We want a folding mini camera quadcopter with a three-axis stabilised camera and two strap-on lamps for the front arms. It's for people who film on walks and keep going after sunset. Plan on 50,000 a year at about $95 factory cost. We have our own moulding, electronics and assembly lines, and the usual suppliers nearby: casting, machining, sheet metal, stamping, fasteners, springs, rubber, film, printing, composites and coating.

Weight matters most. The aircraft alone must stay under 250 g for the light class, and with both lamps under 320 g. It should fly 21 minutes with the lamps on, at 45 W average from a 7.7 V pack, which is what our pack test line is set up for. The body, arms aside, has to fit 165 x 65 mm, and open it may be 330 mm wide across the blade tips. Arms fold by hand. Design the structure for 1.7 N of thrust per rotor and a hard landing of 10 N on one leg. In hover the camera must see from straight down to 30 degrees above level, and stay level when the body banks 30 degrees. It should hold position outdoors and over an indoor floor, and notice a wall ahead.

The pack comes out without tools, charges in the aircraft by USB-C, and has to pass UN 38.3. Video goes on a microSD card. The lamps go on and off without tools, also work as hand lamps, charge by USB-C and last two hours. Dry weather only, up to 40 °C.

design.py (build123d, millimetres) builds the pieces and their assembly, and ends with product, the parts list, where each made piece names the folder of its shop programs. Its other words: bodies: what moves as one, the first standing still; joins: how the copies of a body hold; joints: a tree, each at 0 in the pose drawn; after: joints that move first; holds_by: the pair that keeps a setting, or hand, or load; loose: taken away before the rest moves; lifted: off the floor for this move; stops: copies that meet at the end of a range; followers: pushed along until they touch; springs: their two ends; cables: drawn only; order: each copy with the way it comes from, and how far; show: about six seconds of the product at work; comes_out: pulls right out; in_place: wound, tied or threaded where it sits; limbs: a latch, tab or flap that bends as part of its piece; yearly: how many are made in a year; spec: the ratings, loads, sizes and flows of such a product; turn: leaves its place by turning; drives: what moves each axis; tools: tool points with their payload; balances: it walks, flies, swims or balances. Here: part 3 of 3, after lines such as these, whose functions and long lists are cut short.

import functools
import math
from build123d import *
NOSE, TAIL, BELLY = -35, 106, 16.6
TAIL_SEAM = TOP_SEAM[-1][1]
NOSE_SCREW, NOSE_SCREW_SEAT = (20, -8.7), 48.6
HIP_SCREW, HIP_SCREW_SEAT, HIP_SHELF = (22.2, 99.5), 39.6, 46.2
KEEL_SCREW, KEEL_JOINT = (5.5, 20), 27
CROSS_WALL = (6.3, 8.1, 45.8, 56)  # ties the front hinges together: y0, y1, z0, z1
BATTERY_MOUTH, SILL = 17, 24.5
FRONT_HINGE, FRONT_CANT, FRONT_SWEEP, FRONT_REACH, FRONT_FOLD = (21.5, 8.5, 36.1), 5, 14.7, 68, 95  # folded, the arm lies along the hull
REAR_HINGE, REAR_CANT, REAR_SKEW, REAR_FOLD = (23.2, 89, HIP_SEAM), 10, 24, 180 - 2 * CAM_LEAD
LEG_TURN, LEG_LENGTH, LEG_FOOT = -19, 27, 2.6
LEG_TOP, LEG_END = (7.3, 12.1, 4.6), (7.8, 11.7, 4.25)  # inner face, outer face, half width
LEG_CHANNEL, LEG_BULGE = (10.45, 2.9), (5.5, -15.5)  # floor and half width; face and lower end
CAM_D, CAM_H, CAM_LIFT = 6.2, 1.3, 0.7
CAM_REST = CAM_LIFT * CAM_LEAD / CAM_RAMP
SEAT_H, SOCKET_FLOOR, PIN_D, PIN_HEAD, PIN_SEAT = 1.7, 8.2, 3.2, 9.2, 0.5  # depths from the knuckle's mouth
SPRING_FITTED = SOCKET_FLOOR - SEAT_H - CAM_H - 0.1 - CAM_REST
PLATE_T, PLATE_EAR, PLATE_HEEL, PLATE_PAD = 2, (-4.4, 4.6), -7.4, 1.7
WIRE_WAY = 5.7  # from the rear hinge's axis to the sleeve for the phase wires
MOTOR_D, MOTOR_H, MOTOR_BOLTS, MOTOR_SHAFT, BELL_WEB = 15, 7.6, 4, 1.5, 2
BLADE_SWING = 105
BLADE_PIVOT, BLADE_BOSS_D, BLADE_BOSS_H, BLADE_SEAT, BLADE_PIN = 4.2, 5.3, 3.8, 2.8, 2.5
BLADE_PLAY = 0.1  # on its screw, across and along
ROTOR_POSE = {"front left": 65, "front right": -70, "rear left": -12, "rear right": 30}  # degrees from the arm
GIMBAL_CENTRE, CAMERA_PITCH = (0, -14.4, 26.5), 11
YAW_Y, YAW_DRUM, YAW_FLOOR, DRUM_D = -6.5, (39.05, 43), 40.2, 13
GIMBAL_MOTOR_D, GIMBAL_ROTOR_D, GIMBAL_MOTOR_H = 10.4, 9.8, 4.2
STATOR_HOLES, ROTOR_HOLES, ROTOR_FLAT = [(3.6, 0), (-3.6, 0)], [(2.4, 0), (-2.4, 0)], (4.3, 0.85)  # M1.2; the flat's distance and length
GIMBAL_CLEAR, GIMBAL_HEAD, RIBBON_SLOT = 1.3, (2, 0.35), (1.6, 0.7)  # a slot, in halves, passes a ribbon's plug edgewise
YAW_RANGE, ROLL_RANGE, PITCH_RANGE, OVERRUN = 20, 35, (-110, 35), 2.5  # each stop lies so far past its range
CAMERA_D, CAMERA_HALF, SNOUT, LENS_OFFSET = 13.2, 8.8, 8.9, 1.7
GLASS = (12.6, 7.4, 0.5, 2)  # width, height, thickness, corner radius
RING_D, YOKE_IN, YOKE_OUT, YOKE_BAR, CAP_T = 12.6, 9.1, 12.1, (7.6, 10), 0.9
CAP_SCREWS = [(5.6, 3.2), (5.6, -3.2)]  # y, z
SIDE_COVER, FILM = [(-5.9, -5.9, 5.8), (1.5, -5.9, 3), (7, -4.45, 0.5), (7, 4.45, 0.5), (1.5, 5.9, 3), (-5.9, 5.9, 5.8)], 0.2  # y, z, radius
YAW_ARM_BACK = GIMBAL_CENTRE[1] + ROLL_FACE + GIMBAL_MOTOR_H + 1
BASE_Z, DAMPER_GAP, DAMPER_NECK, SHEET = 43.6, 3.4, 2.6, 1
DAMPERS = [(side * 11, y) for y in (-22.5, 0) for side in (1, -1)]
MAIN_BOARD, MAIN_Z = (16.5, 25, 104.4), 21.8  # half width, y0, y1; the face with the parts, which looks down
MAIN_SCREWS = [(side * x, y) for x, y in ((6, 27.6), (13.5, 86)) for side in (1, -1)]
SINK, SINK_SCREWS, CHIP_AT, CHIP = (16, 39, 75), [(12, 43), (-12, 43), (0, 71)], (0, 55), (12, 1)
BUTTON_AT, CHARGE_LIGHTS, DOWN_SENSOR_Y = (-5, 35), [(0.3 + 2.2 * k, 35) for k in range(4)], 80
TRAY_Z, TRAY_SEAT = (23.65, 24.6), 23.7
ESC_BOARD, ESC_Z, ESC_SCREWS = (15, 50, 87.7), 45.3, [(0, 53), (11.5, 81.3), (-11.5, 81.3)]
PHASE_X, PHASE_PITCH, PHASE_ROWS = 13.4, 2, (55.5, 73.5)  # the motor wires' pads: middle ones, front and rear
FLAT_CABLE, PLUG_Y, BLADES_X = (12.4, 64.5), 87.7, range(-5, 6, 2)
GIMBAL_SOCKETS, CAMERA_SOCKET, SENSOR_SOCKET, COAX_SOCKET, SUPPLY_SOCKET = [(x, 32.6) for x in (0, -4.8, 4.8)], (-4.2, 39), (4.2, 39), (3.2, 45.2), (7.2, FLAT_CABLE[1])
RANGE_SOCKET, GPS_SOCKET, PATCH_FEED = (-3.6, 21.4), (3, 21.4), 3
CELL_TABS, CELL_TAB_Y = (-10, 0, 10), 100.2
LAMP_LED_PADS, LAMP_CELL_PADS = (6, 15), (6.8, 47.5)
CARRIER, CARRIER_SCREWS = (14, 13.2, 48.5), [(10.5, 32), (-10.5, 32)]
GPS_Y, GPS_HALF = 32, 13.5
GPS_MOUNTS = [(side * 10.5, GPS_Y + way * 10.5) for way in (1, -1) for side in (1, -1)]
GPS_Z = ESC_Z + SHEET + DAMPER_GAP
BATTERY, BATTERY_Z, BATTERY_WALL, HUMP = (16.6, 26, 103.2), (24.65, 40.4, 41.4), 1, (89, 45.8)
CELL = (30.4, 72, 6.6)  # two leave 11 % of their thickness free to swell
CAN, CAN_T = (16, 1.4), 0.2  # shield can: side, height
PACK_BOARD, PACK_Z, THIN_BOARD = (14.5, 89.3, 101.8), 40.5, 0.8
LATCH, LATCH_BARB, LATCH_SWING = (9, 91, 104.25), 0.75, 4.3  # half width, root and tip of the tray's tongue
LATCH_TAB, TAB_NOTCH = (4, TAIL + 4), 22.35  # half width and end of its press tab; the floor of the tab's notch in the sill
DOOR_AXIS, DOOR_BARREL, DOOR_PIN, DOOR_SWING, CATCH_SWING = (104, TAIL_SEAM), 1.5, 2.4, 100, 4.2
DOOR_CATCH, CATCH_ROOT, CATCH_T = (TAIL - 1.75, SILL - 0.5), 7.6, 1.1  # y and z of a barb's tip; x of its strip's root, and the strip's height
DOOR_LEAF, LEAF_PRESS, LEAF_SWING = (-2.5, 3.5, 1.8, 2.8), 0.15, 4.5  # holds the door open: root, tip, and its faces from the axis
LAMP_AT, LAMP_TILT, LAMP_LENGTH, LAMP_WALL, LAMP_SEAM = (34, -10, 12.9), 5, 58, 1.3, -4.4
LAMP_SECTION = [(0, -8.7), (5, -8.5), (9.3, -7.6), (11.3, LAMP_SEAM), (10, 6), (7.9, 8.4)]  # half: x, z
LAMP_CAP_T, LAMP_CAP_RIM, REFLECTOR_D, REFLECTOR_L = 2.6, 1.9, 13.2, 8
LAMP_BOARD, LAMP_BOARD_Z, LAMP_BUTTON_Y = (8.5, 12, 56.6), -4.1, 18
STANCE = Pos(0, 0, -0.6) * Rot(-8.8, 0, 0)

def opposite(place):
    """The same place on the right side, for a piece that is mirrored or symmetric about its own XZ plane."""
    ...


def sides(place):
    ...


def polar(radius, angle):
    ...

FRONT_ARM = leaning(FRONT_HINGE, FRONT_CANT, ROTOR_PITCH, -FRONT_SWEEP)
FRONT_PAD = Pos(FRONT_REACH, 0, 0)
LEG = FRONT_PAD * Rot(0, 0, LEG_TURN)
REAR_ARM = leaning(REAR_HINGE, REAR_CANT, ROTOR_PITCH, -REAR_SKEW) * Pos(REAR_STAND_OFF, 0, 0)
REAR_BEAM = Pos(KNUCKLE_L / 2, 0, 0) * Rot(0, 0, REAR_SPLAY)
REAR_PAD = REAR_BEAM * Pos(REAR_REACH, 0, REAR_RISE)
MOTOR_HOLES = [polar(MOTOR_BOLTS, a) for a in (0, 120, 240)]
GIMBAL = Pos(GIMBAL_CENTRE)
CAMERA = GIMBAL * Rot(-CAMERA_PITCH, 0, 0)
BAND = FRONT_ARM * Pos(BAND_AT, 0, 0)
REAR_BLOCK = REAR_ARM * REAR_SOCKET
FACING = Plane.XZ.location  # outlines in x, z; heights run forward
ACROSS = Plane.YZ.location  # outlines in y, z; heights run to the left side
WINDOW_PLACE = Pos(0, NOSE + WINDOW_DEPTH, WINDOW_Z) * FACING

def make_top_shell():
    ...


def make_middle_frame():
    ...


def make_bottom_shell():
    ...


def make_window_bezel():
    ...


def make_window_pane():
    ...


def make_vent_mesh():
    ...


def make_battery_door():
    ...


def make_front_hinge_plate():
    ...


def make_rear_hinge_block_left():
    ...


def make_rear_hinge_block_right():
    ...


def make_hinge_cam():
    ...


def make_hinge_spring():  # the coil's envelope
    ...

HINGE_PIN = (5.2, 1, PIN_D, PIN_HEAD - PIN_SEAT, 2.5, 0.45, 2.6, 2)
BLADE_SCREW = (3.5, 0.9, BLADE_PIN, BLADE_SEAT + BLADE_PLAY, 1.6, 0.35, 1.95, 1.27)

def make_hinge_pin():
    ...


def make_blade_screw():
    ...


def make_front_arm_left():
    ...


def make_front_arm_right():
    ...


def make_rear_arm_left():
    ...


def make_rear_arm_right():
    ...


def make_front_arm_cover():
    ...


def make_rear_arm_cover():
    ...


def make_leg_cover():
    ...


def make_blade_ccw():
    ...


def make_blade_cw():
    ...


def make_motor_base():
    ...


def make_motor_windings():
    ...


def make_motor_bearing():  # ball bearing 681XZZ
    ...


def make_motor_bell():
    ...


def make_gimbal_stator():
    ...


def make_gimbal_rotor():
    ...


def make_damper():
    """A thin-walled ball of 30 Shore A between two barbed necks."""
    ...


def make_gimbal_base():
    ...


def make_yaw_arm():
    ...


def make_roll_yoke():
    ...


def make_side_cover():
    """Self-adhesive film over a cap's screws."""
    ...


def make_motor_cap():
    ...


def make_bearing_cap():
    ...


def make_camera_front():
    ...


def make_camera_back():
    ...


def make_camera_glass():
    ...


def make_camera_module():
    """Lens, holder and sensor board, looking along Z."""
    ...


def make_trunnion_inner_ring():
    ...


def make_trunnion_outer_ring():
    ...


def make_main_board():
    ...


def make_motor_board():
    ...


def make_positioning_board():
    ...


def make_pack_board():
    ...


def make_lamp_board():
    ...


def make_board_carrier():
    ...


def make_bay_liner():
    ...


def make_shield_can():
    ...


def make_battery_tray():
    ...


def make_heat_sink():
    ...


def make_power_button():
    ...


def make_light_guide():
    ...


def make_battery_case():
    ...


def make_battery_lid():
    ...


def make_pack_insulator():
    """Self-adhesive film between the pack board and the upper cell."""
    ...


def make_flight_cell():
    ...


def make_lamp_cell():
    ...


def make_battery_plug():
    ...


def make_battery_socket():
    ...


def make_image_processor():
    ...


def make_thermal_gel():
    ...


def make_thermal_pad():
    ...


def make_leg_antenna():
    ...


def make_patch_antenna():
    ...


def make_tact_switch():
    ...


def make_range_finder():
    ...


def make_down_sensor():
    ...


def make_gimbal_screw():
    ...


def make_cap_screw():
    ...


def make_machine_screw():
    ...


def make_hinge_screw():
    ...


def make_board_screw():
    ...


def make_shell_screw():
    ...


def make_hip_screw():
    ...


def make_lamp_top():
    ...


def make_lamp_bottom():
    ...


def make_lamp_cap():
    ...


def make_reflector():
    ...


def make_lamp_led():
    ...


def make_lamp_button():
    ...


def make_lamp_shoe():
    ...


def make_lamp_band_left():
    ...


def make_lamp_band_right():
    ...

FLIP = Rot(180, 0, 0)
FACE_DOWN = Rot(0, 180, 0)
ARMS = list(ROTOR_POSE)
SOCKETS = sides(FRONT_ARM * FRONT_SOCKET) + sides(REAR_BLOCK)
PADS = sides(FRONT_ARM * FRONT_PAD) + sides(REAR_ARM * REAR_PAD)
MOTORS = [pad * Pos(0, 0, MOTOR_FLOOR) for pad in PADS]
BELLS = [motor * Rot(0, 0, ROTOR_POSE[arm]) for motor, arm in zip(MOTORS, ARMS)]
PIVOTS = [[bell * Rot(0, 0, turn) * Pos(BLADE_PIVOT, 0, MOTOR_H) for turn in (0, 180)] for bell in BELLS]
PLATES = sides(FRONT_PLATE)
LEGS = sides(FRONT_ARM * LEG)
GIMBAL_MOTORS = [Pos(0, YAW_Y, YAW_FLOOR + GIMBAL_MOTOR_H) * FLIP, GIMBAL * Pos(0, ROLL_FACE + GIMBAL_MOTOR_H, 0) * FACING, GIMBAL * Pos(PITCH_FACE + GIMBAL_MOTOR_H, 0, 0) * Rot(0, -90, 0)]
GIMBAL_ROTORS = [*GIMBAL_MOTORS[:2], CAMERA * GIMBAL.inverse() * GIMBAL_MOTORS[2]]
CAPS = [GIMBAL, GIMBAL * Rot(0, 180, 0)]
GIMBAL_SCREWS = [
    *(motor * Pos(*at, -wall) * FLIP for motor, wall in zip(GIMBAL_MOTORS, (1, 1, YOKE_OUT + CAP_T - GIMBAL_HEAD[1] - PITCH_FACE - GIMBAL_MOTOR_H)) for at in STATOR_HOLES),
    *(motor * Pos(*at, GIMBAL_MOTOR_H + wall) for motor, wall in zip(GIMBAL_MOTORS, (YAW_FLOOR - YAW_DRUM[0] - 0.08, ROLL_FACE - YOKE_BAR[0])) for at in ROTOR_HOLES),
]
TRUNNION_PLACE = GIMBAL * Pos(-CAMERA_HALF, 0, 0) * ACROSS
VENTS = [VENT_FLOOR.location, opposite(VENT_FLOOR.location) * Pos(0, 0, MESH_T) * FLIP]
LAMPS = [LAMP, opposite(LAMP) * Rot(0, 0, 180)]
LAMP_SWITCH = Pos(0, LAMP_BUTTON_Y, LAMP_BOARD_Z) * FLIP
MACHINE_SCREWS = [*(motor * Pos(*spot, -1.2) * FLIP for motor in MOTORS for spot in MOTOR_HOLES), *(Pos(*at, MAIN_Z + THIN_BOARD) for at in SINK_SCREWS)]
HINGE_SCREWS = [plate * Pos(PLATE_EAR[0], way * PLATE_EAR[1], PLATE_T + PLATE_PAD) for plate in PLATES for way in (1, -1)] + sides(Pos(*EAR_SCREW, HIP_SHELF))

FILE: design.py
SHELL_SCREWS = [*(Pos(*at, TRAY_SEAT) for at in MAIN_SCREWS), *sides(Pos(*KEEL_SCREW, KEEL_JOINT - 1) * FLIP), *sides(Pos(*NOSE_SCREW, NOSE_SCREW_SEAT) * FLIP)]


def each(places, piece, local=Location()):
    return [STANCE * place * local * piece for place in places]


if __name__ == "__main__":
    assembly = Compound(children=[
        STANCE * make_bottom_shell(),  # Bottom shell-1
        STANCE * make_middle_frame(),  # Middle frame-1
        STANCE * make_top_shell(),  # Top shell-1
        STANCE * WINDOW_PLACE * make_window_bezel(),  # Window bezel-1
        *each([WINDOW_PLACE, WINDOW_PLACE * Rot(0, 0, 180)], make_window_pane(), Pos(0, 0, 1)),  # Window pane
        STANCE * WINDOW_PLACE * Pos(0, 0, -3) * make_range_finder(),  # Range finder-1
        *each(VENTS, make_vent_mesh()),  # Vent mesh
        STANCE * make_battery_door(),  # Battery door-1
        STANCE * Pos(BUTTON_AT) * make_power_button(),  # Power button-1
        STANCE * make_light_guide(),  # Light guide-1
        STANCE * Pos(0, 0, MAIN_Z + THIN_BOARD) * FACE_DOWN * make_main_board(),  # Main board-1
        STANCE * Pos(*CHIP_AT, MAIN_Z) * FLIP * make_image_processor(),  # Image processor-1
        STANCE * Pos(*CHIP_AT, MAIN_Z - CHIP[1]) * FLIP * make_thermal_gel(),  # Thermal gel-1
        STANCE * Pos(*CHIP_AT, MAIN_Z) * FLIP * make_shield_can(),  # Shield can-1
        STANCE * Pos(*CHIP_AT, MAIN_Z - CAN[1]) * FLIP * make_thermal_pad(),  # Thermal pad-1
        STANCE * make_heat_sink(),  # Heat sink-1
        STANCE * Pos(0, DOWN_SENSOR_Y, MAIN_Z) * FLIP * make_down_sensor(),  # Down sensor-1
        *each([Pos(*BUTTON_AT, MAIN_Z) * FLIP, *(lamp * LAMP_SWITCH for lamp in LAMPS)], make_tact_switch()),  # Tact switch
        STANCE * make_battery_tray(),  # Battery tray-1
        STANCE * Pos(0, 0, ESC_Z) * make_motor_board(),  # Motor board-1
        STANCE * Pos(0, PLUG_Y, ESC_Z) * make_battery_plug(),  # Battery plug-1
        STANCE * make_board_carrier(),  # Board carrier-1
        STANCE * make_bay_liner(),  # Bay liner-1
        STANCE * Pos(0, 0, GPS_Z + SHEET) * FACE_DOWN * make_positioning_board(),  # Positioning board-1
        STANCE * Pos(0, GPS_Y, GPS_Z + SHEET) * make_patch_antenna(),  # Patch antenna-1
        *each([*(Pos(*at, BASE_Z + SHEET) for at in DAMPERS), *(Pos(*at, ESC_Z + SHEET) for at in GPS_MOUNTS)], make_damper()),  # Damper
        STANCE * make_battery_case(),  # Battery case-1
        STANCE * make_battery_lid(),  # Battery lid-1
        *each([Pos(0, BATTERY[1] + 2.2, BATTERY_Z[0] + BATTERY_WALL + k * CELL[2]) for k in (0, 1)], make_flight_cell()),  # Flight cell
        STANCE * Pos(0, 0, PACK_Z) * make_pack_board(),  # Pack board-1
        STANCE * Pos(0, 0, PACK_Z - FILM) * make_pack_insulator(),  # Pack insulator-1
        STANCE * Pos(0, HUMP[0] + 0.5, PACK_Z + THIN_BOARD) * make_battery_socket(),  # Battery socket-1
        STANCE * FRONT_ARM * make_front_arm_left(),  # Front arm left-1
        STANCE * opposite(FRONT_ARM) * make_front_arm_right(),  # Front arm right-1
        STANCE * REAR_ARM * make_rear_arm_left(),  # Rear arm left-1
        STANCE * opposite(REAR_ARM) * make_rear_arm_right(),  # Rear arm right-1
        *each(sides(FRONT_ARM), make_front_arm_cover()),  # Front arm cover

        *each(sides(REAR_ARM * REAR_BEAM), make_rear_arm_cover()),  # Rear arm cover
        *each(LEGS, make_leg_cover()),  # Leg cover
        *each(LEGS, make_leg_antenna(), Pos(LEG_CHANNEL[0] - 0.52, 0, -14) * Rot(0, -0.5, 0) * ACROSS),  # Leg antenna
        *each(PLATES, make_front_hinge_plate(), Pos(0, 0, -0.1) * FLIP),  # Front hinge plate
        STANCE * SOCKETS[2] * make_rear_hinge_block_left(),  # Rear hinge block left-1
        STANCE * SOCKETS[3] * make_rear_hinge_block_right(),  # Rear hinge block right-1
        *each(SOCKETS, make_hinge_cam(), Pos(0, 0, CAM_REST)),  # Hinge cam
        *each(SOCKETS, make_hinge_spring(), Pos(0, 0, SOCKET_FLOOR - SPRING_FITTED)),  # Hinge spring
        *each(SOCKETS, make_hinge_pin(), Pos(0, 0, PIN_HEAD)),  # Hinge pin
        *each(MOTORS, make_motor_base()),  # Motor base
        *each(MOTORS, make_motor_windings()),  # Motor windings
        *each([motor * Pos(0, 0, z) for motor in MOTORS for z in (0.7, 3.35)], make_motor_bearing()),  # Motor bearing
        *each(BELLS, make_motor_bell()),  # Motor bell
        *each(PIVOTS[0] + PIVOTS[3], make_blade_cw(), Pos(0, 0, BLADE_PLAY / 2)),  # Blade CW
        *each(PIVOTS[1] + PIVOTS[2], make_blade_ccw(), Pos(0, 0, BLADE_PLAY / 2)),  # Blade CCW
        *each(sum(PIVOTS, []), make_blade_screw(), Pos(0, 0, BLADE_SCREW[3])),  # Blade screw
        STANCE * make_gimbal_base(),  # Gimbal base-1
        *each(GIMBAL_MOTORS, make_gimbal_stator()),  # Gimbal stator
        *each(GIMBAL_ROTORS, make_gimbal_rotor()),  # Gimbal rotor
        STANCE * make_yaw_arm(),  # Yaw arm-1
        STANCE * GIMBAL * make_roll_yoke(),  # Roll yoke-1
        STANCE * CAPS[0] * make_motor_cap(),  # Motor cap-1
        STANCE * CAPS[1] * make_bearing_cap(),  # Bearing cap-1
        *each(CAPS, make_side_cover(), Pos(YOKE_OUT + CAP_T, 0, 0) * ACROSS),  # Side cover
        *each(GIMBAL_SCREWS, make_gimbal_screw()),  # Gimbal screw
        *each([cap * ACROSS * Pos(*at, YOKE_OUT + CAP_T - GIMBAL_HEAD[1]) for cap in CAPS for at in CAP_SCREWS], make_cap_screw()),  # Cap screw
        STANCE * TRUNNION_PLACE * make_trunnion_inner_ring(),  # Trunnion inner ring-1
        STANCE * TRUNNION_PLACE * make_trunnion_outer_ring(),  # Trunnion outer ring-1
        STANCE * CAMERA * make_camera_front(),  # Camera front-1
        STANCE * CAMERA * make_camera_back(),  # Camera back-1
        STANCE * CAMERA * Pos(LENS_OFFSET, 0, 0) * FACING * make_camera_module(),  # Camera module-1
        STANCE * CAMERA * Pos(0, GLASS[2] - SNOUT, 0) * FACING * make_camera_glass(),  # Camera glass-1
        *each(MACHINE_SCREWS, make_machine_screw()),  # Machine screw
        *each(HINGE_SCREWS, make_hinge_screw()),  # Hinge screw
        *each([Pos(*at, ESC_Z + SHEET) for at in ESC_SCREWS + CARRIER_SCREWS], make_board_screw()),  # Board screw
        *each(SHELL_SCREWS, make_shell_screw()),  # Shell screw
        *each(sides(Pos(*HIP_SCREW, HIP_SCREW_SEAT) * FLIP), make_hip_screw()),  # Hip screw
        *each(LAMPS, make_lamp_top()),  # Lamp top
        *each(LAMPS, make_lamp_bottom()),  # Lamp bottom
        *each(LAMPS, make_lamp_cap()),  # Lamp cap
        *each(LAMPS, make_reflector(), FACING),  # Reflector
        *each(LAMPS, make_lamp_led(), Pos(0, REFLECTOR_L, 0) * FACING),  # Lamp LED
        *each(LAMPS, make_lamp_board(), Pos(0, 0, LAMP_BOARD_Z)),  # Lamp board
        *each(LAMPS, make_lamp_cell(), Pos(0, 12.5, LAMP_SECTION[-1][1] - LAMP_WALL - 7.1)),  # Lamp cell
        *each(LAMPS, make_lamp_button(), Pos(0, LAMP_BUTTON_Y, 0)),  # Lamp button
        *each(LAMPS, make_lamp_shoe()),  # Lamp shoe
        STANCE * BAND * make_lamp_band_left(),  # Lamp band left-1
        STANCE * opposite(BAND) * make_lamp_band_right(),  # Lamp band right-1
    ])


# ---- The product
def point(place, x=0.0, y=0.0, z=0.0):
    return [round(v, 3) for v in (STANCE * place * Pos(x, y, z)).position]


def way(place, x=0.0, y=0.0, z=1.0):
    return [round(b - a, 4) for a, b in zip((STANCE * place).position, (STANCE * place * Pos(x, y, z)).position)]


def copies(name, *numbers):
    return [f"{name}-{n}" for n in numbers]


def made(material, finish, *names, **more):
    return {name: {"folder": name.lower().replace(" ", "_"), "material": material, "finish": finish, **more} for name in names}


def bought(name, material, finish, grams, **more):
    return {"bought": name, "material": material, "finish": finish, "grams": grams, **more}


def thread(male, d, pitch, xy, z0, z1):
    return {"male": male, "d": d, "pitch": pitch, "from": [*xy, z0], "to": [*xy, z1]}


def shoulder_thread(sizes):
    _, _, _, long, d, pitch, reach, _ = sizes
    return [thread(True, d, pitch, (0, 0), -long - pitch, -long - reach)]


def put(names, place=Location(), direction=(0, 0, 1), travel=20):
    return {"put": [names] if isinstance(names, str) else names, "from": way(place, *direction), "travel": travel}


def cable(d, colour, *stops, mirrored=False):
    """A cable through stops (body, place, x, y, z), each met in the direction from the one before to the one after."""
    spots = [Vector(point(place, *at)) for _, place, *at in stops]
    spots = [Vector(-p.X, p.Y, p.Z) for p in spots] if mirrored else spots
    legs = [(b - a).normalized() for a, b in zip(spots, spots[1:])]
    ways = [legs[0], *((a + b).normalized() for a, b in zip(legs, legs[1:])), legs[-1]]
    return {"d": d, "finish": f"{colour} plastic", "through": [[stop[0].replace("left", "right") if mirrored else stop[0], list(p), [round(v, 3) for v in w]] for stop, p, w in zip(stops, spots, ways)]}


HULL, UP, DOWN, FORWARD, BACK = Location(), (0, 0, 1), (0, 0, -1), (0, -1, 0), (0, 1, 0)
BLUE, DARK, BLACK = "#5b8fc0 plastic", "#46464b plastic", "#232326 plastic"
FLIGHT_MOTOR = "brushless outrunner motor 1303, 3200 KV, 0.7 ohm, 7.7 V, 3 A, 5 A peak, 9 teeth, 12 magnets"  # 2 A in hover; 1.45 N of thrust at 7.7 V, 1.25 N at 7 V
GIMBAL_MOTOR = "brushless gimbal motor 0802 with Hall angle sensors, 5 V, 0.3 A"  # 1 mN m; its 14 ohm take 0.36 A at most, which gives 1.2
ARM_PIECES = ["Front arm left-1", "Front arm right-1", "Rear arm left-1", "Rear arm right-1"]
ARM_COVERS = copies("Front arm cover", 1, 2) + copies("Rear arm cover", 1, 2)
HINGE_SEATS = [*copies("Front hinge plate", 1, 2), "Rear hinge block left-1", "Rear hinge block right-1"]
BLADES = [copies("Blade CW", 1, 2), copies("Blade CCW", 1, 2), copies("Blade CCW", 3, 4), copies("Blade CW", 3, 4)]
FOLDS = [FRONT_FOLD, FRONT_FOLD, REAR_FOLD, REAR_FOLD]
HANDS = ["left", "right"]
LAMP_PIECES = ["Lamp top", "Lamp bottom", "Lamp cap", "Reflector", "Lamp LED", "Lamp board", "Lamp cell", "Lamp button", "Lamp shoe"]
PACK = ["Battery case-1", "Battery lid-1", "Flight cell-1", "Flight cell-2", "Pack board-1", "Pack insulator-1", "Battery socket-1"]
SPIN = dict(zip(ARMS, (-1, 1, 1, -1)))  # seen from above, + is anticlockwise


def motor_unit(k):
    return [f"Motor base-{k + 1}", f"Motor windings-{k + 1}", *copies("Motor bearing", 2 * k + 1, 2 * k + 2)]


def motor_screws(k):
    return copies("Machine screw", *range(3 * k + 1, 3 * k + 4))


def leg_pieces(k):
    return [f"Leg antenna-{k + 1}", f"Leg cover-{k + 1}"] if k < 2 else []


def arm_joints(k, arm):
    socket, n = SOCKETS[k], k + 1
    stowed = {f"{arm} rotor": -ROTOR_POSE[arm]}
    if k < 2:
        stowed.update({f"{ARMS[k + 2]} rotor": -ROTOR_POSE[ARMS[k + 2]], f"{ARMS[k + 2]} fold": REAR_FOLD})
    return [
        {"name": f"{arm} fold", "type": "hinge", "on": "airframe", "moves": f"{arm} arm", "at": point(socket), "axis": way(socket, z=1 if k % 2 else -1), "range": [0, FOLDS[k]], "holds_by": [f"Hinge cam-{n}", HINGE_SEATS[k]], "lifted": True, "after": stowed},
        {"name": f"{arm} detent", "type": "slide", "on": f"{arm} arm", "moves": f"{arm} cam", "at": point(socket, z=SEAT_H), "axis": way(socket), "range": [round(-CAM_REST, 2), round(CAM_LIFT - CAM_REST + 0.1, 2)]},
        {"name": f"{arm} rotor", "type": "hinge", "on": f"{arm} arm", "moves": f"{arm} bell", "at": point(MOTORS[k]), "axis": way(MOTORS[k])},
        *({"name": f"{arm} blade pivot {j + 1}", "type": "hinge", "on": f"{arm} bell", "moves": f"{arm} blade {j + 1}", "at": point(pivot), "axis": way(pivot), "range": [-BLADE_SWING, BLADE_SWING], "holds_by": "load"} for j, pivot in enumerate(PIVOTS[k])),  # spinning, a blade flings itself out
    ]


def arm_steps(k, arm):
    socket, pad, n = SOCKETS[k], PADS[k], k + 1
    leg = [put(f"Leg antenna-{n}", LEGS[k], (-1, 0, 0), 4), put(f"Leg cover-{n}", LEGS[k], DOWN, 30)] if k < 2 else []
    return {"group": f"{arm} arm", "steps": [
        {"put": [ARM_PIECES[k]]},
        put([*motor_unit(k), f"Motor bell-{n}"], pad, UP, 10),
        put(motor_screws(k), pad, DOWN, 8),
        *leg,
        put(ARM_COVERS[k], pad, DOWN, 12),
        put(f"Hinge spring-{n}", socket, DOWN, 12),
        put(f"Hinge cam-{n}", socket, DOWN, 8),
        put(HINGE_SEATS[k], socket, DOWN, 8),
        put(f"Hinge pin-{n}", socket, UP, 14),
    ]}


def lamp_steps(k, hand):
    lamp, n = LAMPS[k], k + 1
    return {"group": f"{hand} lamp", "steps": [
        {"put": [f"Lamp bottom-{n}"]},
        put(f"Lamp button-{n}", lamp),
        {"group": f"{hand} lamp board", "steps": [{"put": [f"Lamp board-{n}"]}, put(f"Tact switch-{n + 1}", lamp, DOWN, 5)]},
        put(f"@{hand} lamp board", lamp),
        {"group": f"{hand} reflector", "steps": [{"put": [f"Reflector-{n}"]}, put(f"Lamp LED-{n}", lamp, BACK, 6)]},
        put(f"@{hand} reflector", lamp, FORWARD, 14),  # the leads of LED and cell are soldered while the board lies open
        {"group": f"{hand} lamp top", "steps": [{"put": [f"Lamp top-{n}"]}, put(f"Lamp cell-{n}", lamp, DOWN), put(f"Lamp shoe-{n}", lamp)]},
        put(f"@{hand} lamp top", lamp),
        put(f"Lamp cap-{n}", lamp, FORWARD, 14),
    ]}


def front_lead(y, z):
    """From a front motor's well along the arm, out beside the hinge and into the hull."""
    arm = "front left arm"
    return [(arm, FRONT_ARM, FRONT_REACH - 10, y, 1.2), (arm, FRONT_ARM, 40, y, 0.5), (arm, FRONT_ARM, 14, y / 2, z), (arm, FRONT_ARM, 9.6, 0.2, z), (arm, FRONT_ARM, 7.5, 3, z), (arm, FRONT_ARM, 5, 6.5, z)]


def phase_wires(k, colour, mirrored):
    y, (dx, dy), rear = 0.8 * (k - 1), polar(0.45, 120 * k), "rear left arm"
    beam_place, pad = REAR_ARM * REAR_BEAM, REAR_ARM * REAR_PAD
    front, back = PHASE_ROWS[0] + PHASE_PITCH * (k - 1), PHASE_ROWS[1] - PHASE_PITCH * (k - 1)
    front_stops = [
        ("front left arm", FRONT_ARM * FRONT_PAD, -4, y, 1.6), *front_lead(y, -0.7 - 0.8 * k),
        ("airframe", HULL, 17.4, 17.2 + 0.8 * k, 38.5), ("airframe", HULL, 16.3, 19.6 + 0.8 * k, 42.5), ("airframe", HULL, 16.2, 25, 45.4 - 0.8 * k), ("airframe", HULL, 16.3, 46, 45.6 - 0.8 * k),
        ("airframe", HULL, 16.4, front - 3, 47), ("airframe", HULL, PHASE_X, front, 46.7),
    ]
    rear_stops = [
        (rear, pad, -4, y, 1.6), (rear, pad, -10, y, 1.2), (rear, beam_place, 20, y, 2.4), (rear, beam_place, 11, dx, 0.4 + dy), (rear, REAR_BLOCK, WIRE_WAY + dx, dy, 5.5), (rear, REAR_BLOCK, WIRE_WAY + dx, dy, 0),
        *(("airframe", REAR_BLOCK, *polar(WIRE_WAY + out, angle), -deep - y) for out, angle, deep in ((0, -15, 2.2), (0.8, -45, 3))),
        *(("airframe", HULL, x, at + y * across, z - y * down) for x, at, z, across, down in ((19, 92.6, 32.4, 1, 0.3), (18.25, 88, 30.2, 0, 1), (18.2, 83.6, 33.5, -1, 0.3))),  # a loop behind the tray's guard takes up the fold
        ("airframe", HULL, 17.9, 83 - y, 38), ("airframe", HULL, 17.4, 84.9 - y, 41.2), ("airframe", HULL, 17, 84.8 - y, 46.4), ("airframe", HULL, 16.2, back + 3, 47 + 0.5 * k), ("airframe", HULL, PHASE_X, back, 46.7),
    ]
    return [cable(0.7, colour, *stops, mirrored=mirrored) for stops in (front_stops, rear_stops)]


def antenna_lead(mirrored):
    arm, leg, pad = "front left arm", FRONT_ARM * LEG, FRONT_ARM * FRONT_PAD
    return cable(0.6, "grey", (arm, leg, 9.5, 0, -9), (arm, leg, 7.3, 0, -5), (arm, leg, 6.5, 0, -1), *((arm, pad, *polar(6.15, a), 1.3) for a in (8, 50, 90, 130, 166)), *front_lead(1.5, -3.1), ("airframe", HULL, 16.5, 16, 33), *(("airframe", HULL, *at) for at in ((9, 15.6, 29.5), (3, 15.9, 25.3), (2.2, 20, 24), (2.3, 30, 24), (*COAX_SOCKET, 24))), mirrored=mirrored)


def front_way(x, socket):
    """From a socket on the main board forward between the keel's posts, and up behind the bay's wall."""
    return [("airframe", HULL, *socket, 23.8), *(("airframe", HULL, x, y, z) for y, z in ((29.5, 23.8), (23, 23.8), (18.5, 24.1), (15.3, 28.3), (15.1, 41)))]


def gimbal_lead(d, x, socket, *stops):
    """Over the bay's wall in a loop that lets the gimbal float."""
    return cable(d, "black", *front_way(x, socket), ("airframe", HULL, x, 15.1, 45.5), ("airframe", HULL, x, 12, 48.5), *stops)


def yoke_lead(side):
    """Down behind the yaw arm with a bight for the yaw, then to the yoke in a free loop, 21 long, whose ends lie 13 apart at most."""
    return [
        ("airframe", HULL, side * 2, 9.5, 44.6), ("airframe", HULL, side * 4, 11, 39), ("yaw arm", HULL, side * 4, 5, 36.5), ("yaw arm", HULL, side * 3.4, 0.8, 32),
        ("yaw arm", HULL, side * 3.8, 4.4, 27), ("yaw arm", HULL, side * 5.4, 5.4, 23.4), ("yoke", GIMBAL, side * 7.8, 15.4, -2.2),
        ("yoke", GIMBAL, side * 10.9, 10.8, 0), ("yoke", GIMBAL, side * 11.5, 7, 0), ("yoke", GIMBAL, side * (11.9 if side > 0 else 11.5), 3, 0),
    ]


def lamp_leads(k, hand):
    lamp, body, face = LAMPS[k], f"{hand} lamp", LAMP_BOARD_Z + 1.1
    return [lead for side, colour in ((1, "red"), (-1, "black")) for lead in (
        cable(0.6, colour, (body, lamp, side * 3, 9.2, 1), (body, lamp, side * 4.5, 11, -1.5), (body, lamp, side * LAMP_LED_PADS[0], LAMP_LED_PADS[1], face)),
        cable(0.6, colour, *((body, lamp, side * x, y, z) for x, y, z in ((4, 12.4, 3), (6, 10.8, 2), (7.4, 11.6, -0.8), (7.4, 17, -1.6), (7.2, 43, -1.6), (*LAMP_CELL_PADS, face)))),  # 40 long: it is soldered with the top lying beside
    )]


product = {
    "name": "Foldable mini camera quadcopter with arm lamps",
    "yearly": 50000,
    "balances": True,
    "pieces": {
        **made("PC-ABS", BLUE, "Bottom shell", "Middle frame", "Top shell", "Battery door", "Power button"),
        **made("PA6-GF30", BLUE, "Front arm left", "Front arm right", "Rear arm left", "Rear arm right", "Front arm cover", "Rear arm cover", "Leg cover"),
        **made("PC-ABS", BLACK, "Window bezel", "Bay liner", "Board carrier", "Battery tray", "Gimbal base"),
        **made("PC-ABS V0", BLACK, "Battery case", "Battery lid"),
        **made("PA6-GF30", DARK, "Yaw arm", "Roll yoke", "Motor cap", "Bearing cap", "Camera front", "Camera back"),
        **made("PA6-GF30", "#343437 plastic", "Blade CW", "Blade CCW"),
        **made("ABS", BLACK, "Lamp top", "Lamp bottom", "Lamp shoe"),
        **made("PC", "clear", "Lamp cap", "Light guide"),
        **made("PC", "#141418 plastic", "Window pane"),
        **made("PC", DARK, "Side cover"),
        **made("PC V0", BLACK, "Pack insulator"),
        **made("ABS", "chrome", "Reflector"),
        **made("silicone", "black rubber", "Damper", "Lamp band left", "Lamp band right", "Lamp button"),
        **made("stainless steel 304", "blackened steel", "Vent mesh"),
        **made("nickel silver", "steel", "Shield can"),
        **made("acetal (POM)", "white plastic", "Hinge cam"),
        **made("spring steel", "steel", "Hinge spring"),
        **made("FR4", "black plastic", "Main board", "Motor board", "Positioning board", "Pack board", "Lamp board"),
        **made("aluminium A380", "aluminium", "Front hinge plate", "Rear hinge block left", "Rear hinge block right", threads=[thread(False, *HINGE_PIN[4:6], (0, 0), PIN_SEAT - HINGE_PIN[5], -0.1 - PLATE_T)]),
        **made("aluminium A380", "black paint", "Heat sink"),
        **made("bolt steel 23MnB4", "zinc steel", "Hinge pin", threads=shoulder_thread(HINGE_PIN)),
        **made("bolt steel 23MnB4", "blackened steel", "Blade screw", threads=shoulder_thread(BLADE_SCREW)),
        "Motor base": bought(FLIGHT_MOTOR, "aluminium", "black anodised", 0.5, threads=[thread(False, 1.6, 0.35, at, 0, 2) for at in MOTOR_HOLES]),
        "Motor windings": bought(FLIGHT_MOTOR, "copper on silicon steel", "copper", 1.9),
        "Motor bearing": bought(FLIGHT_MOTOR, "steel", "steel", 0.15),
        "Motor bell": bought(FLIGHT_MOTOR, "steel with magnets", "black anodised", 2.5, threads=[thread(False, 1.6, 0.35, (x, 0), MOTOR_H - BLADE_SCREW[5], MOTOR_H - BELL_WEB) for x in (BLADE_PIVOT, -BLADE_PIVOT)]),
        "Gimbal stator": bought(GIMBAL_MOTOR, "copper on silicon steel", "copper", 1, threads=[thread(False, 1.2, 0.25, at, 0, 0.8) for at in STATOR_HOLES]),
        "Gimbal rotor": bought(GIMBAL_MOTOR, "steel", "blackened steel", 0.9, threads=[thread(False, 1.2, 0.25, at, GIMBAL_MOTOR_H, 3.3) for at in ROTOR_HOLES]),
        "Trunnion inner ring": bought("ball bearing MR85, 5 x 8 x 2", "steel", "steel", 0.11),
        "Trunnion outer ring": bought("ball bearing MR85, 5 x 8 x 2", "steel", "steel", 0.15),
        "Camera module": bought("4K camera module, 1/2.3 inch, 12 MP, with lens and inertial sensor, 3.3 V 0.5 W", "glass and plastic", "#3d6b5a plastic", 1.6),
        "Camera glass": bought("coated cover glass 12.6 x 7.4 x 0.5", "glass", "green glass", 0.1),
        "Range finder": bought("infrared time-of-flight range finder module, 3.3 V 0.1 W", "plastic", BLACK, 0.5),
        "Down sensor": bought("optical flow and infrared height sensor module, 3.3 V 0.2 W", "plastic", BLACK, 1.3),
        "Image processor": bought("image processor and radio system-in-package, LGA 12 x 12, 3.3 V 2 W", "plastic", BLACK, 0.4),
        "Thermal gel": bought("thermal gel, 3 W/mK, stands reflow; dispensed, and spread by the can to 12 x 12 x 0.2", "silicone", "grey rubber", 0.08),
        "Thermal pad": bought("thermal pad 12 x 12 x 0.6, 3 W/mK, squeezed to 0.4", "silicone", "blue rubber", 0.1),
        "Tact switch": bought("tactile switch 4.2 x 3.2 x 1.5, surface mount, 1.6 N", "plastic", "steel", 0.05),
        "Patch antenna": bought("ceramic satellite patch antenna 15 x 15 x 4", "ceramic", "#c9a184 plastic", 3.8),
        "Leg antenna": bought("2.4 GHz dipole strip antenna 19 x 3.6", "FR4", BLACK, 0.1),
        "Battery plug": bought("blade battery header, 6 poles, 2 mm pitch, 8 A a blade", "plastic and brass", BLACK, 0.7),
        "Battery socket": bought("blade battery receptacle, surface mount, 6 poles, 2 mm pitch, 8 A a blade", "plastic and bronze", BLACK, 0.6),
        "Flight cell": bought("lithium polymer pouch cell 663072, 3.85 V, 2250 mAh, 8 C, with tabs", "lithium cell", "aluminium", 36.5),
        "Lamp cell": bought("lithium polymer pouch cell 701535, 3.7 V, 300 mAh, with protection board and thermistor", "lithium cell", "aluminium", 7.5),
        "Lamp LED": bought("white LED 3 V 0.5 W on a 9 mm aluminium board", "aluminium", "white plastic", 0.4),
        "Gimbal screw": bought("thin-head cross-recessed screw M1.2 x 1.8 with locking patch", "steel", "blackened steel", 0.02, threads=[thread(True, 1.2, 0.25, (0, 0), 0, -1.8)]),
        "Cap screw": bought("thin-head thread-forming screw for plastics 1.2 x 3", "steel", "blackened steel", 0.03, threads=[thread(True, 1.2, -0.4, (0, 0), 0, -3)]),
        **{name: bought(f"thin-head cross-recessed screw M1.6 x {length} with locking patch", "steel", "blackened steel", 0.08, threads=[thread(True, 1.6, 0.35, (0, 0), 0, -length)]) for name, length in (("Machine screw", 3), ("Hinge screw", 3.5))},
        **{name: bought(f"thin-head thread-forming screw for plastics 1.7 x {length}", "steel", "blackened steel", round(0.04 + 0.014 * length, 2), threads=[thread(True, 1.7, -0.6, (0, 0), 0, -length)]) for name, length in (("Board screw", 4.5), ("Shell screw", 5.5), ("Hip screw", 10))},
    },
    "bodies": {
        "airframe": ["Bottom shell-1"],
        **{f"{arm} arm": [ARM_PIECES[k], ARM_COVERS[k], f"Hinge spring-{k + 1}", *motor_unit(k), *motor_screws(k), *leg_pieces(k)] for k, arm in enumerate(ARMS)},
        **{f"{arm} cam": [f"Hinge cam-{k + 1}"] for k, arm in enumerate(ARMS)},
        **{f"{arm} bell": [f"Motor bell-{k + 1}", *copies("Blade screw", 2 * k + 1, 2 * k + 2)] for k, arm in enumerate(ARMS)},
        **{f"{arm} blade {j + 1}": [blade] for arm, pair in zip(ARMS, BLADES) for j, blade in enumerate(pair)},
        "yaw arm": ["Yaw arm-1", "Gimbal rotor-1", "Gimbal stator-2", *copies("Gimbal screw", 3, 4, 7, 8)],
        "yoke": ["Roll yoke-1", "Gimbal rotor-2", "Gimbal stator-3", "Motor cap-1", "Bearing cap-1", "Trunnion inner ring-1", *copies("Side cover", 1, 2), *copies("Gimbal screw", 5, 6, 9, 10), *copies("Cap screw", 1, 2, 3, 4)],
        "camera": ["Camera front-1", "Camera back-1", "Camera module-1", "Camera glass-1", "Gimbal rotor-3", "Trunnion outer ring-1"],
        "door": ["Battery door-1"],
        "battery": PACK,
        **{f"{hand} lamp": [*(f"{name}-{k + 1}" for name in LAMP_PIECES), f"Tact switch-{k + 2}"] for k, hand in enumerate(HANDS)},
        **{f"{hand} band": [f"Lamp band {hand}-1"] for hand in HANDS},
    },
    "joins": [
        *([a, b, "glue"] for a, b in (
            ("Window bezel-1", "Top shell-1"), ("Window pane-1", "Window bezel-1"), ("Window pane-2", "Window bezel-1"), ("Range finder-1", "Window bezel-1"),
            ("Vent mesh-1", "Top shell-1"), ("Vent mesh-2", "Top shell-1"), ("Light guide-1", "Bottom shell-1"), ("Thermal gel-1", "Image processor-1"), ("Thermal pad-1", "Shield can-1"), ("Bay liner-1", "Bottom shell-1"),
            ("Gimbal rotor-3", "Camera front-1"), ("Trunnion outer ring-1", "Camera front-1"), ("Side cover-1", "Motor cap-1"), ("Side cover-2", "Bearing cap-1"),
            ("Camera back-1", "Camera front-1"), ("Camera module-1", "Camera front-1"), ("Camera glass-1", "Camera front-1"),
            ("Flight cell-1", "Battery case-1"), ("Flight cell-2", "Flight cell-1"), ("Pack board-1", "Battery lid-1"), ("Pack insulator-1", "Pack board-1"),
            *zip(ARM_COVERS, ARM_PIECES), *((piece, ARM_PIECES[k]) for k in (0, 1) for piece in leg_pieces(k)),
            *((f"{a}-{n}", f"{b}-{n}") for n in (1, 2) for a, b in (("Lamp cap", "Lamp top"), ("Lamp LED", "Reflector"), ("Reflector", "Lamp bottom"), ("Lamp cell", "Lamp top"), ("Lamp board", "Lamp bottom"))),
        )),
        *([a, b, "solder"] for a, b in (
            ("Image processor-1", "Main board-1"), ("Down sensor-1", "Main board-1"), ("Tact switch-1", "Main board-1"), ("Battery plug-1", "Motor board-1"), ("Patch antenna-1", "Positioning board-1"),
            ("Shield can-1", "Main board-1"), ("Battery socket-1", "Pack board-1"), ("Tact switch-2", "Lamp board-1"), ("Tact switch-3", "Lamp board-2"),
        )),
        # Ultrasonic welds; the ridges that melt away in them are not drawn
        ["Battery lid-1", "Battery case-1", "weld"],
        *([f"Lamp top-{n}", f"{name}-{n}", "weld"] for n in (1, 2) for name in ("Lamp bottom", "Lamp shoe")),
        *([f"Damper-{n}", piece, "snap"] for n in range(1, 9) for piece in (("Gimbal base-1", "Middle frame-1") if n < 5 else ("Board carrier-1", "Positioning board-1"))),
    ],
    "joints": [
        *(joint for k, arm in enumerate(ARMS) for joint in arm_joints(k, arm)),
        {"name": "gimbal yaw", "type": "hinge", "on": "airframe", "moves": "yaw arm", "at": point(GIMBAL_MOTORS[0]), "axis": way(HULL), "range": [-YAW_RANGE, YAW_RANGE]},
        {"name": "gimbal roll", "type": "hinge", "on": "yaw arm", "moves": "yoke", "at": point(GIMBAL), "axis": way(HULL, *BACK), "range": [-ROLL_RANGE, ROLL_RANGE]},
        {"name": "gimbal pitch", "type": "hinge", "on": "yoke", "moves": "camera", "at": point(GIMBAL), "axis": [-1, 0, 0], "range": [end - CAMERA_PITCH for end in PITCH_RANGE]},
        {"name": "door", "type": "hinge", "on": "airframe", "moves": "door", "at": point(HULL, 0, *DOOR_AXIS), "axis": [1, 0, 0], "range": [0, DOOR_SWING], "holds_by": ["Battery door-1", "Bottom shell-1"], "after": {"door leaf": LEAF_SWING, **{f"{hand} door catch": CATCH_SWING for hand in HANDS}}},
        {"name": "battery", "type": "slide", "on": "airframe", "moves": "battery", "at": point(HULL, 0, BATTERY[1], BATTERY_Z[0]), "axis": way(HULL, *BACK), "range": [0, 82], "comes_out": True, "holds_by": ["Battery tray-1", "Battery case-1"], "lifted": True, "after": {"door leaf": LEAF_SWING, "door": DOOR_SWING, "battery latch": LATCH_SWING}},
        *({"name": f"{hand} lamp off", "type": "slide", "on": f"front {hand} arm", "moves": f"{hand} lamp", "at": point(lamp), "axis": way(lamp, *FORWARD), "range": [0, 75], "loose": True} for hand, lamp in zip(HANDS, LAMPS)),
        *({"name": f"{hand} band away", "type": "slide", "on": f"front {hand} arm", "moves": f"{hand} band", "at": point(band), "axis": way(band, 1, 0, 0), "range": [0, 10], "loose": True, "after": {f"{hand} lamp off": 75}} for hand, band in zip(HANDS, sides(BAND))),
    ],
    "limbs": [
        {"name": "battery latch", "of": "Battery tray-1", "box": [[-LATCH[0] - 0.5, LATCH[1] + 1, MAIN_Z], [LATCH[0] + 0.5, LATCH_TAB[1] + 1, TRAY_Z[1] + 2]], "at": point(HULL, 0, LATCH[1] + 1, sum(TRAY_Z) / 2), "axis": [-1, 0, 0], "range": [0, LATCH_SWING]},
        *({"name": f"{hand} door catch", "of": "Battery door-1", "box": [[min(xs), TAIL - 3, SILL - 1], [max(xs), TAIL + 1, SILL + CATCH_T + 0.4]], "at": point(HULL, xs[1], TAIL - 0.25, SILL + 0.25 + CATCH_T / 2), "axis": way(HULL, 0, -side, 0), "range": [0, CATCH_SWING]} for hand, side in zip(HANDS, (1, -1)) for xs in [(side * BATTERY_MOUTH, side * (CATCH_ROOT + 0.6))]),
        {"name": "door leaf", "of": "Battery door-1", "box": [[DOOR_LEAF[0] + 0.1, DOOR_AXIS[0] - 1.5, TAIL_SEAM + DOOR_LEAF[2] - 0.2], [DOOR_LEAF[1] + 0.5, DOOR_AXIS[0] + 1, TAIL_SEAM + DOOR_LEAF[3] + 0.3]], "at": point(HULL, DOOR_LEAF[0] + 0.1, DOOR_AXIS[0], TAIL_SEAM + sum(DOOR_LEAF[2:]) / 2), "axis": way(HULL, *BACK), "range": [0, LEAF_SWING]},
    ],
    "stops": [{"joint": f"{arm} fold", "at": end, "between": [ARM_PIECES[k], HINGE_SEATS[k]]} for k, arm in enumerate(ARMS) for end in (0, FOLDS[k])],
    "followers": [{"joint": f"{arm} detent", "between": [f"Hinge cam-{k + 1}", HINGE_SEATS[k]], "toward": -1} for k, arm in enumerate(ARMS)],
    "springs": [{"copy": f"Hinge spring-{k + 1}", "from": [f"{arm} cam", point(SOCKETS[k], z=SOCKET_FLOOR - SPRING_FITTED)], "to": [f"{arm} arm", point(SOCKETS[k], z=SOCKET_FLOOR)]} for k, arm in enumerate(ARMS)],
    "drives": [
        *({"joint": f"{arm} rotor", "by": [f"Motor windings-{k + 1}", f"Motor bell-{k + 1}"], "rated": 0.009, "peak": 0.0145, "speed": 90000, "brake": False} for k, arm in enumerate(ARMS)),
        *({"joint": f"gimbal {axis}", "by": [f"Gimbal stator-{n}", f"Gimbal rotor-{n}"], "rated": 0.001, "peak": 0.0012, "speed": 100, "brake": False} for n, axis in enumerate(("yaw", "roll", "pitch"), 1)),
    ],
    "tools": [{"on": "Camera glass-1", "at": point(CAMERA, LENS_OFFSET, -SNOUT, 0), "payload_kg": 0}],
    # Rails: PACK 7.7 V, 6 A in hover and 17 A peak, from two cells through the pack board's cut-off transistors and the blade contacts to the motor board.
    #   Four three-phase drivers on the motor board, strapped to 3x PWM, 3 A each and 5 A peak: three wires through each arm to its sensorless motor.
    #   The motor board makes its own 3.3 V, 0.1 A. Its processor reads PACK through a divider, for commutation, charge lights, warning, return and landing.
    #   The flat cable takes PACK (1 A), the cells' fused centre tap, their thermistor, the power-on line and the throttle link to the main board.
    #   VBUS 5 V, 2 A from the tail's USB-C socket: a step-up charger on the main board gives the pack 1 A, balances the cells and measures each.
    #   A TVS array at that socket guards its data lines.
    #   The main board makes 5 V, 1 A: three gimbal drivers, 0.3 A each; a ribbon with a plug of its own to each gimbal motor carries its phases and Hall signals.
    #   It makes 3.3 V, 1.5 A: flight processor, image processor, down sensor, camera (fine coaxial bundle), positioning board (ribbon; the gyroscope
    #   has its own SPI bus) and from there the range finder (ribbon); a coaxial lead goes to each leg antenna.
    #   The power button or VBUS starts both 3.3 V converters, and the flight processor holds them on until it is told to let go; off, all draws about 50 uA.
    #   There are no brakes and no stop button: the firmware disarms the drivers.
    #   Each lamp: its own 3.7 V cell, charged at 0.3 A from USB-C; a mode chip switches the LED, 0.1 A, by the button.
    "cables": [
        *(wire for mirrored in (False, True) for k, colour in enumerate(("red", "white", "black")) for wire in phase_wires(k, colour, mirrored)),
        *(antenna_lead(mirrored) for mirrored in (False, True)),
        cable(0.3, "black", *(("airframe", HULL, x, FLAT_CABLE[1], z) for x, z in ((FLAT_CABLE[0], 47.5), (16.3, 46.8), (17.4, 43.5), (17.4, 30), (17.3, 24.3), (15.8, 23.1), (11, 23.15), (SUPPLY_SOCKET[0], 23.8)))),
        cable(0.3, "black", *front_way(0.9, SENSOR_SOCKET), *(("airframe", HULL, GPS_SOCKET[0], y, z) for y, z in ((15.6, 47), (15.6, 52), (18.4, 53), (GPS_SOCKET[1], GPS_Z + 2.2)))),
        # The range finder's ribbon lies in a fold, 35 longer than its way, and is plugged in with the top shell held open
        cable(0.3, "black", *(("airframe", HULL, RANGE_SOCKET[0], y, z) for y, z in ((-30.5, 50.5), (-20, 51), (-2, 51), (0, 53), (-2, 55), (-17, 55), (-19, 56.8), (-17, 58.6), (CROSS_WALL[0] + 1, CROSS_WALL[3] + 2), (16, 55.5), (RANGE_SOCKET[1], GPS_Z + 2.2)))),
        gimbal_lead(0.3, 0.4, GIMBAL_SOCKETS[0], ("airframe", HULL, 0, 9.6, 45.6), ("airframe", HULL, 0, 6, 45.1), ("airframe", HULL, 0, 1, 47), ("airframe", HULL, 0, YAW_Y + 3.6, 46.5), ("airframe", HULL, 0, YAW_Y + 3.4, 44.5)),
        gimbal_lead(0.3, -0.3, GIMBAL_SOCKETS[1], ("airframe", HULL, 0, 9.5, 44.6), ("airframe", HULL, 0, 11, 39), ("yaw arm", HULL, 0, 5, 35), ("yaw arm", HULL, 0, 2, 30.2), ("yaw arm", HULL, 0, YAW_ARM_BACK - 0.9, GIMBAL_CENTRE[2] + 3.4)),
        gimbal_lead(0.3, 1.4, GIMBAL_SOCKETS[2], *yoke_lead(1)),
        gimbal_lead(1, -1.2, CAMERA_SOCKET, *yoke_lead(-1), ("yoke", GIMBAL, -10.6, 0.6, 0), ("yoke", GIMBAL, -8.5, 0, 0), ("camera", CAMERA, -6, 0.2, 0), ("camera", CAMERA, -2.9, 2.2, 0)),
        *(cable(0.3, "grey", *(("battery", HULL, x, y, z) for y, z in ((100.1, z0), (101.2, z0 + 1.5), (CELL_TAB_Y, PACK_Z - 0.1)))) for x, z0 in zip(CELL_TABS, (28.8, 32.3, 35.8))),
        *(lead for k, hand in enumerate(HANDS) for lead in lamp_leads(k, hand)),
    ],
    "order": [
        {"put": ["Bottom shell-1"]},
        put(["Power button-1", "Light guide-1", "Bay liner-1"], travel=30),

        {"group": "main board", "steps": [
            {"put": ["Main board-1"]},
            put(["Image processor-1", "Down sensor-1", "Tact switch-1"], HULL, DOWN, 8),
            put("Thermal gel-1", HULL, DOWN, 8),
            put("Shield can-1", HULL, DOWN, 8),
            put("Thermal pad-1", HULL, DOWN, 8),
            put("Heat sink-1", HULL, DOWN, 8),
            put(copies("Machine screw", 13, 14, 15), travel=6),
        ]},
        {"put": ["@main board"], "turn": {"at": point(HULL, 0, MAIN_BOARD[2], 20.3), "axis": [1, 0, 0], "angle": -3}, "path": [[round(1.2 * v, 3) for v in way(HULL, *FORWARD)], [round(30 * v, 2) for v in way(HULL)]]},  # its USB socket first
        put("Battery tray-1", travel=30),
        put(copies("Shell screw", 1, 2, 3, 4), travel=30),
        *(arm_steps(k, arm) for k, arm in enumerate(ARMS)),
        {"group": "frame", "steps": [
            {"put": ["Middle frame-1"]},
            put("@front left arm", HULL, DOWN),
            put(copies("Hinge screw", 1, 2), PLATES[0], UP, 12),
            put("@front right arm", HULL, DOWN),
            put(copies("Hinge screw", 3, 4), PLATES[1], UP, 12),
            put("@rear left arm", HULL, DOWN),
            put("Hinge screw-5", travel=12),
            put("@rear right arm", HULL, DOWN),
            put("Hinge screw-6", travel=12),
            {"group": "gimbal", "steps": [
                {"put": ["Roll yoke-1"]},
                put(["Gimbal stator-2", "Gimbal rotor-2"], HULL, BACK, 6),
                put(copies("Gimbal screw", 9, 10), HULL, FORWARD, 6),
                {"group": "camera", "steps": [
                    {"put": ["Camera front-1"]},
                    put("Camera module-1", CAMERA, BACK, 12),
                    put("Camera glass-1", CAMERA, FORWARD, 5),
                    put(["Trunnion outer ring-1", "Trunnion inner ring-1"], CAMERA, BACK, 8),
                    put("Camera back-1", CAMERA, BACK, 8),
                ]},
                put("@camera", HULL, FORWARD),
                {"group": "pitch motor", "steps": [{"put": ["Motor cap-1"]}, put(["Gimbal stator-3", "Gimbal rotor-3"], HULL, (-1, 0, 0), 6), put(copies("Gimbal screw", 5, 6), HULL, (1, 0, 0), 4)]},
                put("@pitch motor", HULL, (1, 0, 0), 8),
                put(copies("Cap screw", 1, 2), HULL, (1, 0, 0), 5),
                put("Bearing cap-1", HULL, (-1, 0, 0), 8),
                put(copies("Cap screw", 3, 4), HULL, (-1, 0, 0), 5),
                put("Side cover-1", HULL, (1, 0, 0), 3),
                put("Side cover-2", HULL, (-1, 0, 0), 3),
                {"group": "yaw arm", "steps": [{"put": ["Yaw arm-1"]}, put(["Gimbal stator-1", "Gimbal rotor-1"], travel=6), put(copies("Gimbal screw", 7, 8), HULL, DOWN, 5)]},
                put("@yaw arm", HULL, BACK),
                put(copies("Gimbal screw", 3, 4), HULL, BACK, 5),
                put("Gimbal base-1", travel=30),
                put(copies("Gimbal screw", 1, 2), travel=5),
                put(copies("Damper", 1, 2, 3, 4), travel=8),
            ]},
            put("@gimbal", HULL, DOWN, 30),
        ]},
        put("@frame", travel=40),
        put(copies("Shell screw", 5, 6), HULL, DOWN, 18),  # now a finger presses the main board's plugs in, from above, through the deck's windows
        {"group": "motor board", "steps": [{"put": ["Motor board-1"]}, put("Battery plug-1", HULL, DOWN, 6)]},
        put("@motor board"),
        put("Board carrier-1", travel=35),
        put(copies("Board screw", 1, 2, 3, 4, 5), travel=10),
        put(copies("Damper", 5, 6, 7, 8), travel=10),
        {"group": "positioning board", "steps": [{"put": ["Positioning board-1"]}, put("Patch antenna-1", travel=6)]},
        put("@positioning board", travel=10),
        {"group": "battery", "steps": [
            {"put": ["Battery case-1"]},
            put("Flight cell-1"),
            put("Flight cell-2"),
            {"group": "battery lid", "steps": [{"put": ["Pack board-1"]}, put("Battery socket-1", travel=6), put("Pack insulator-1", HULL, DOWN, 4), put("Battery lid-1", travel=10)]},
            put("@battery lid", travel=10),
        ]},
        put("@battery", HULL, BACK, 85),
        put("Battery door-1", travel=30),
        {"group": "top shell", "steps": [
            {"put": ["Top shell-1"]},
            put(copies("Vent mesh", 1, 2), HULL, FORWARD, 12),
            {"group": "window", "steps": [{"put": ["Window bezel-1"]}, put("Range finder-1", HULL, BACK, 5), put(copies("Window pane", 1, 2), HULL, FORWARD, 5)]},
            put("@window", HULL, FORWARD, 10),
        ]},
        put("@top shell"),
        put([*copies("Shell screw", 7, 8), *copies("Hip screw", 1, 2)], HULL, DOWN, 22),
        *(step for k in range(4) for step in (put(BLADES[k], PADS[k], UP, 8), put(copies("Blade screw", 2 * k + 1, 2 * k + 2), PADS[k], UP, 8))),
        *(step for k, hand in enumerate(HANDS) for step in (lamp_steps(k, hand), {"put": [f"Lamp band {hand}-1"], "in_place": "wound"}, put(f"@{hand} lamp", LAMPS[k], FORWARD, 65))),
    ],
    "show": [
        {"light": True, "seconds": 0.3},
        {"move": {**{f"{arm} rotor": 720 * SPIN[arm] for arm in ARMS}, "gimbal pitch": -100}, "seconds": 1.8, "steady": True},
        {"move": {**{f"{arm} rotor": 1440 * SPIN[arm] for arm in ARMS}, "gimbal pitch": -20, "gimbal yaw": 20, "gimbal roll": 30}, "seconds": 1.3, "steady": True},
        {"move": {**{f"{arm} rotor": 2160 * SPIN[arm] for arm in ARMS}, "gimbal yaw": -20, "gimbal roll": -30}, "seconds": 1.3, "steady": True},
        {"move": {**{f"{arm} rotor": 2880 * SPIN[arm] for arm in ARMS}, "gimbal pitch": 0, "gimbal yaw": 0, "gimbal roll": 0}, "seconds": 1.3, "steady": True},
    ],
    "spec": {"grams": 290, "volts": 7.7, "watts": 45, "run_hours": 0.35, "loads": [
        *({"on": f"Motor bell-{k + 1}", "newtons": 1.7, "way": way(MOTORS[k]), "at": point(MOTORS[k], z=MOTOR_H)} for k in (0, 2)),
        {"on": "Leg cover-1", "newtons": 10, "way": [0, 0, 1], "at": point(LEGS[0], sum(LEG_END[:2]) / 2, 0, -LEG_LENGTH)},
    ]},
}
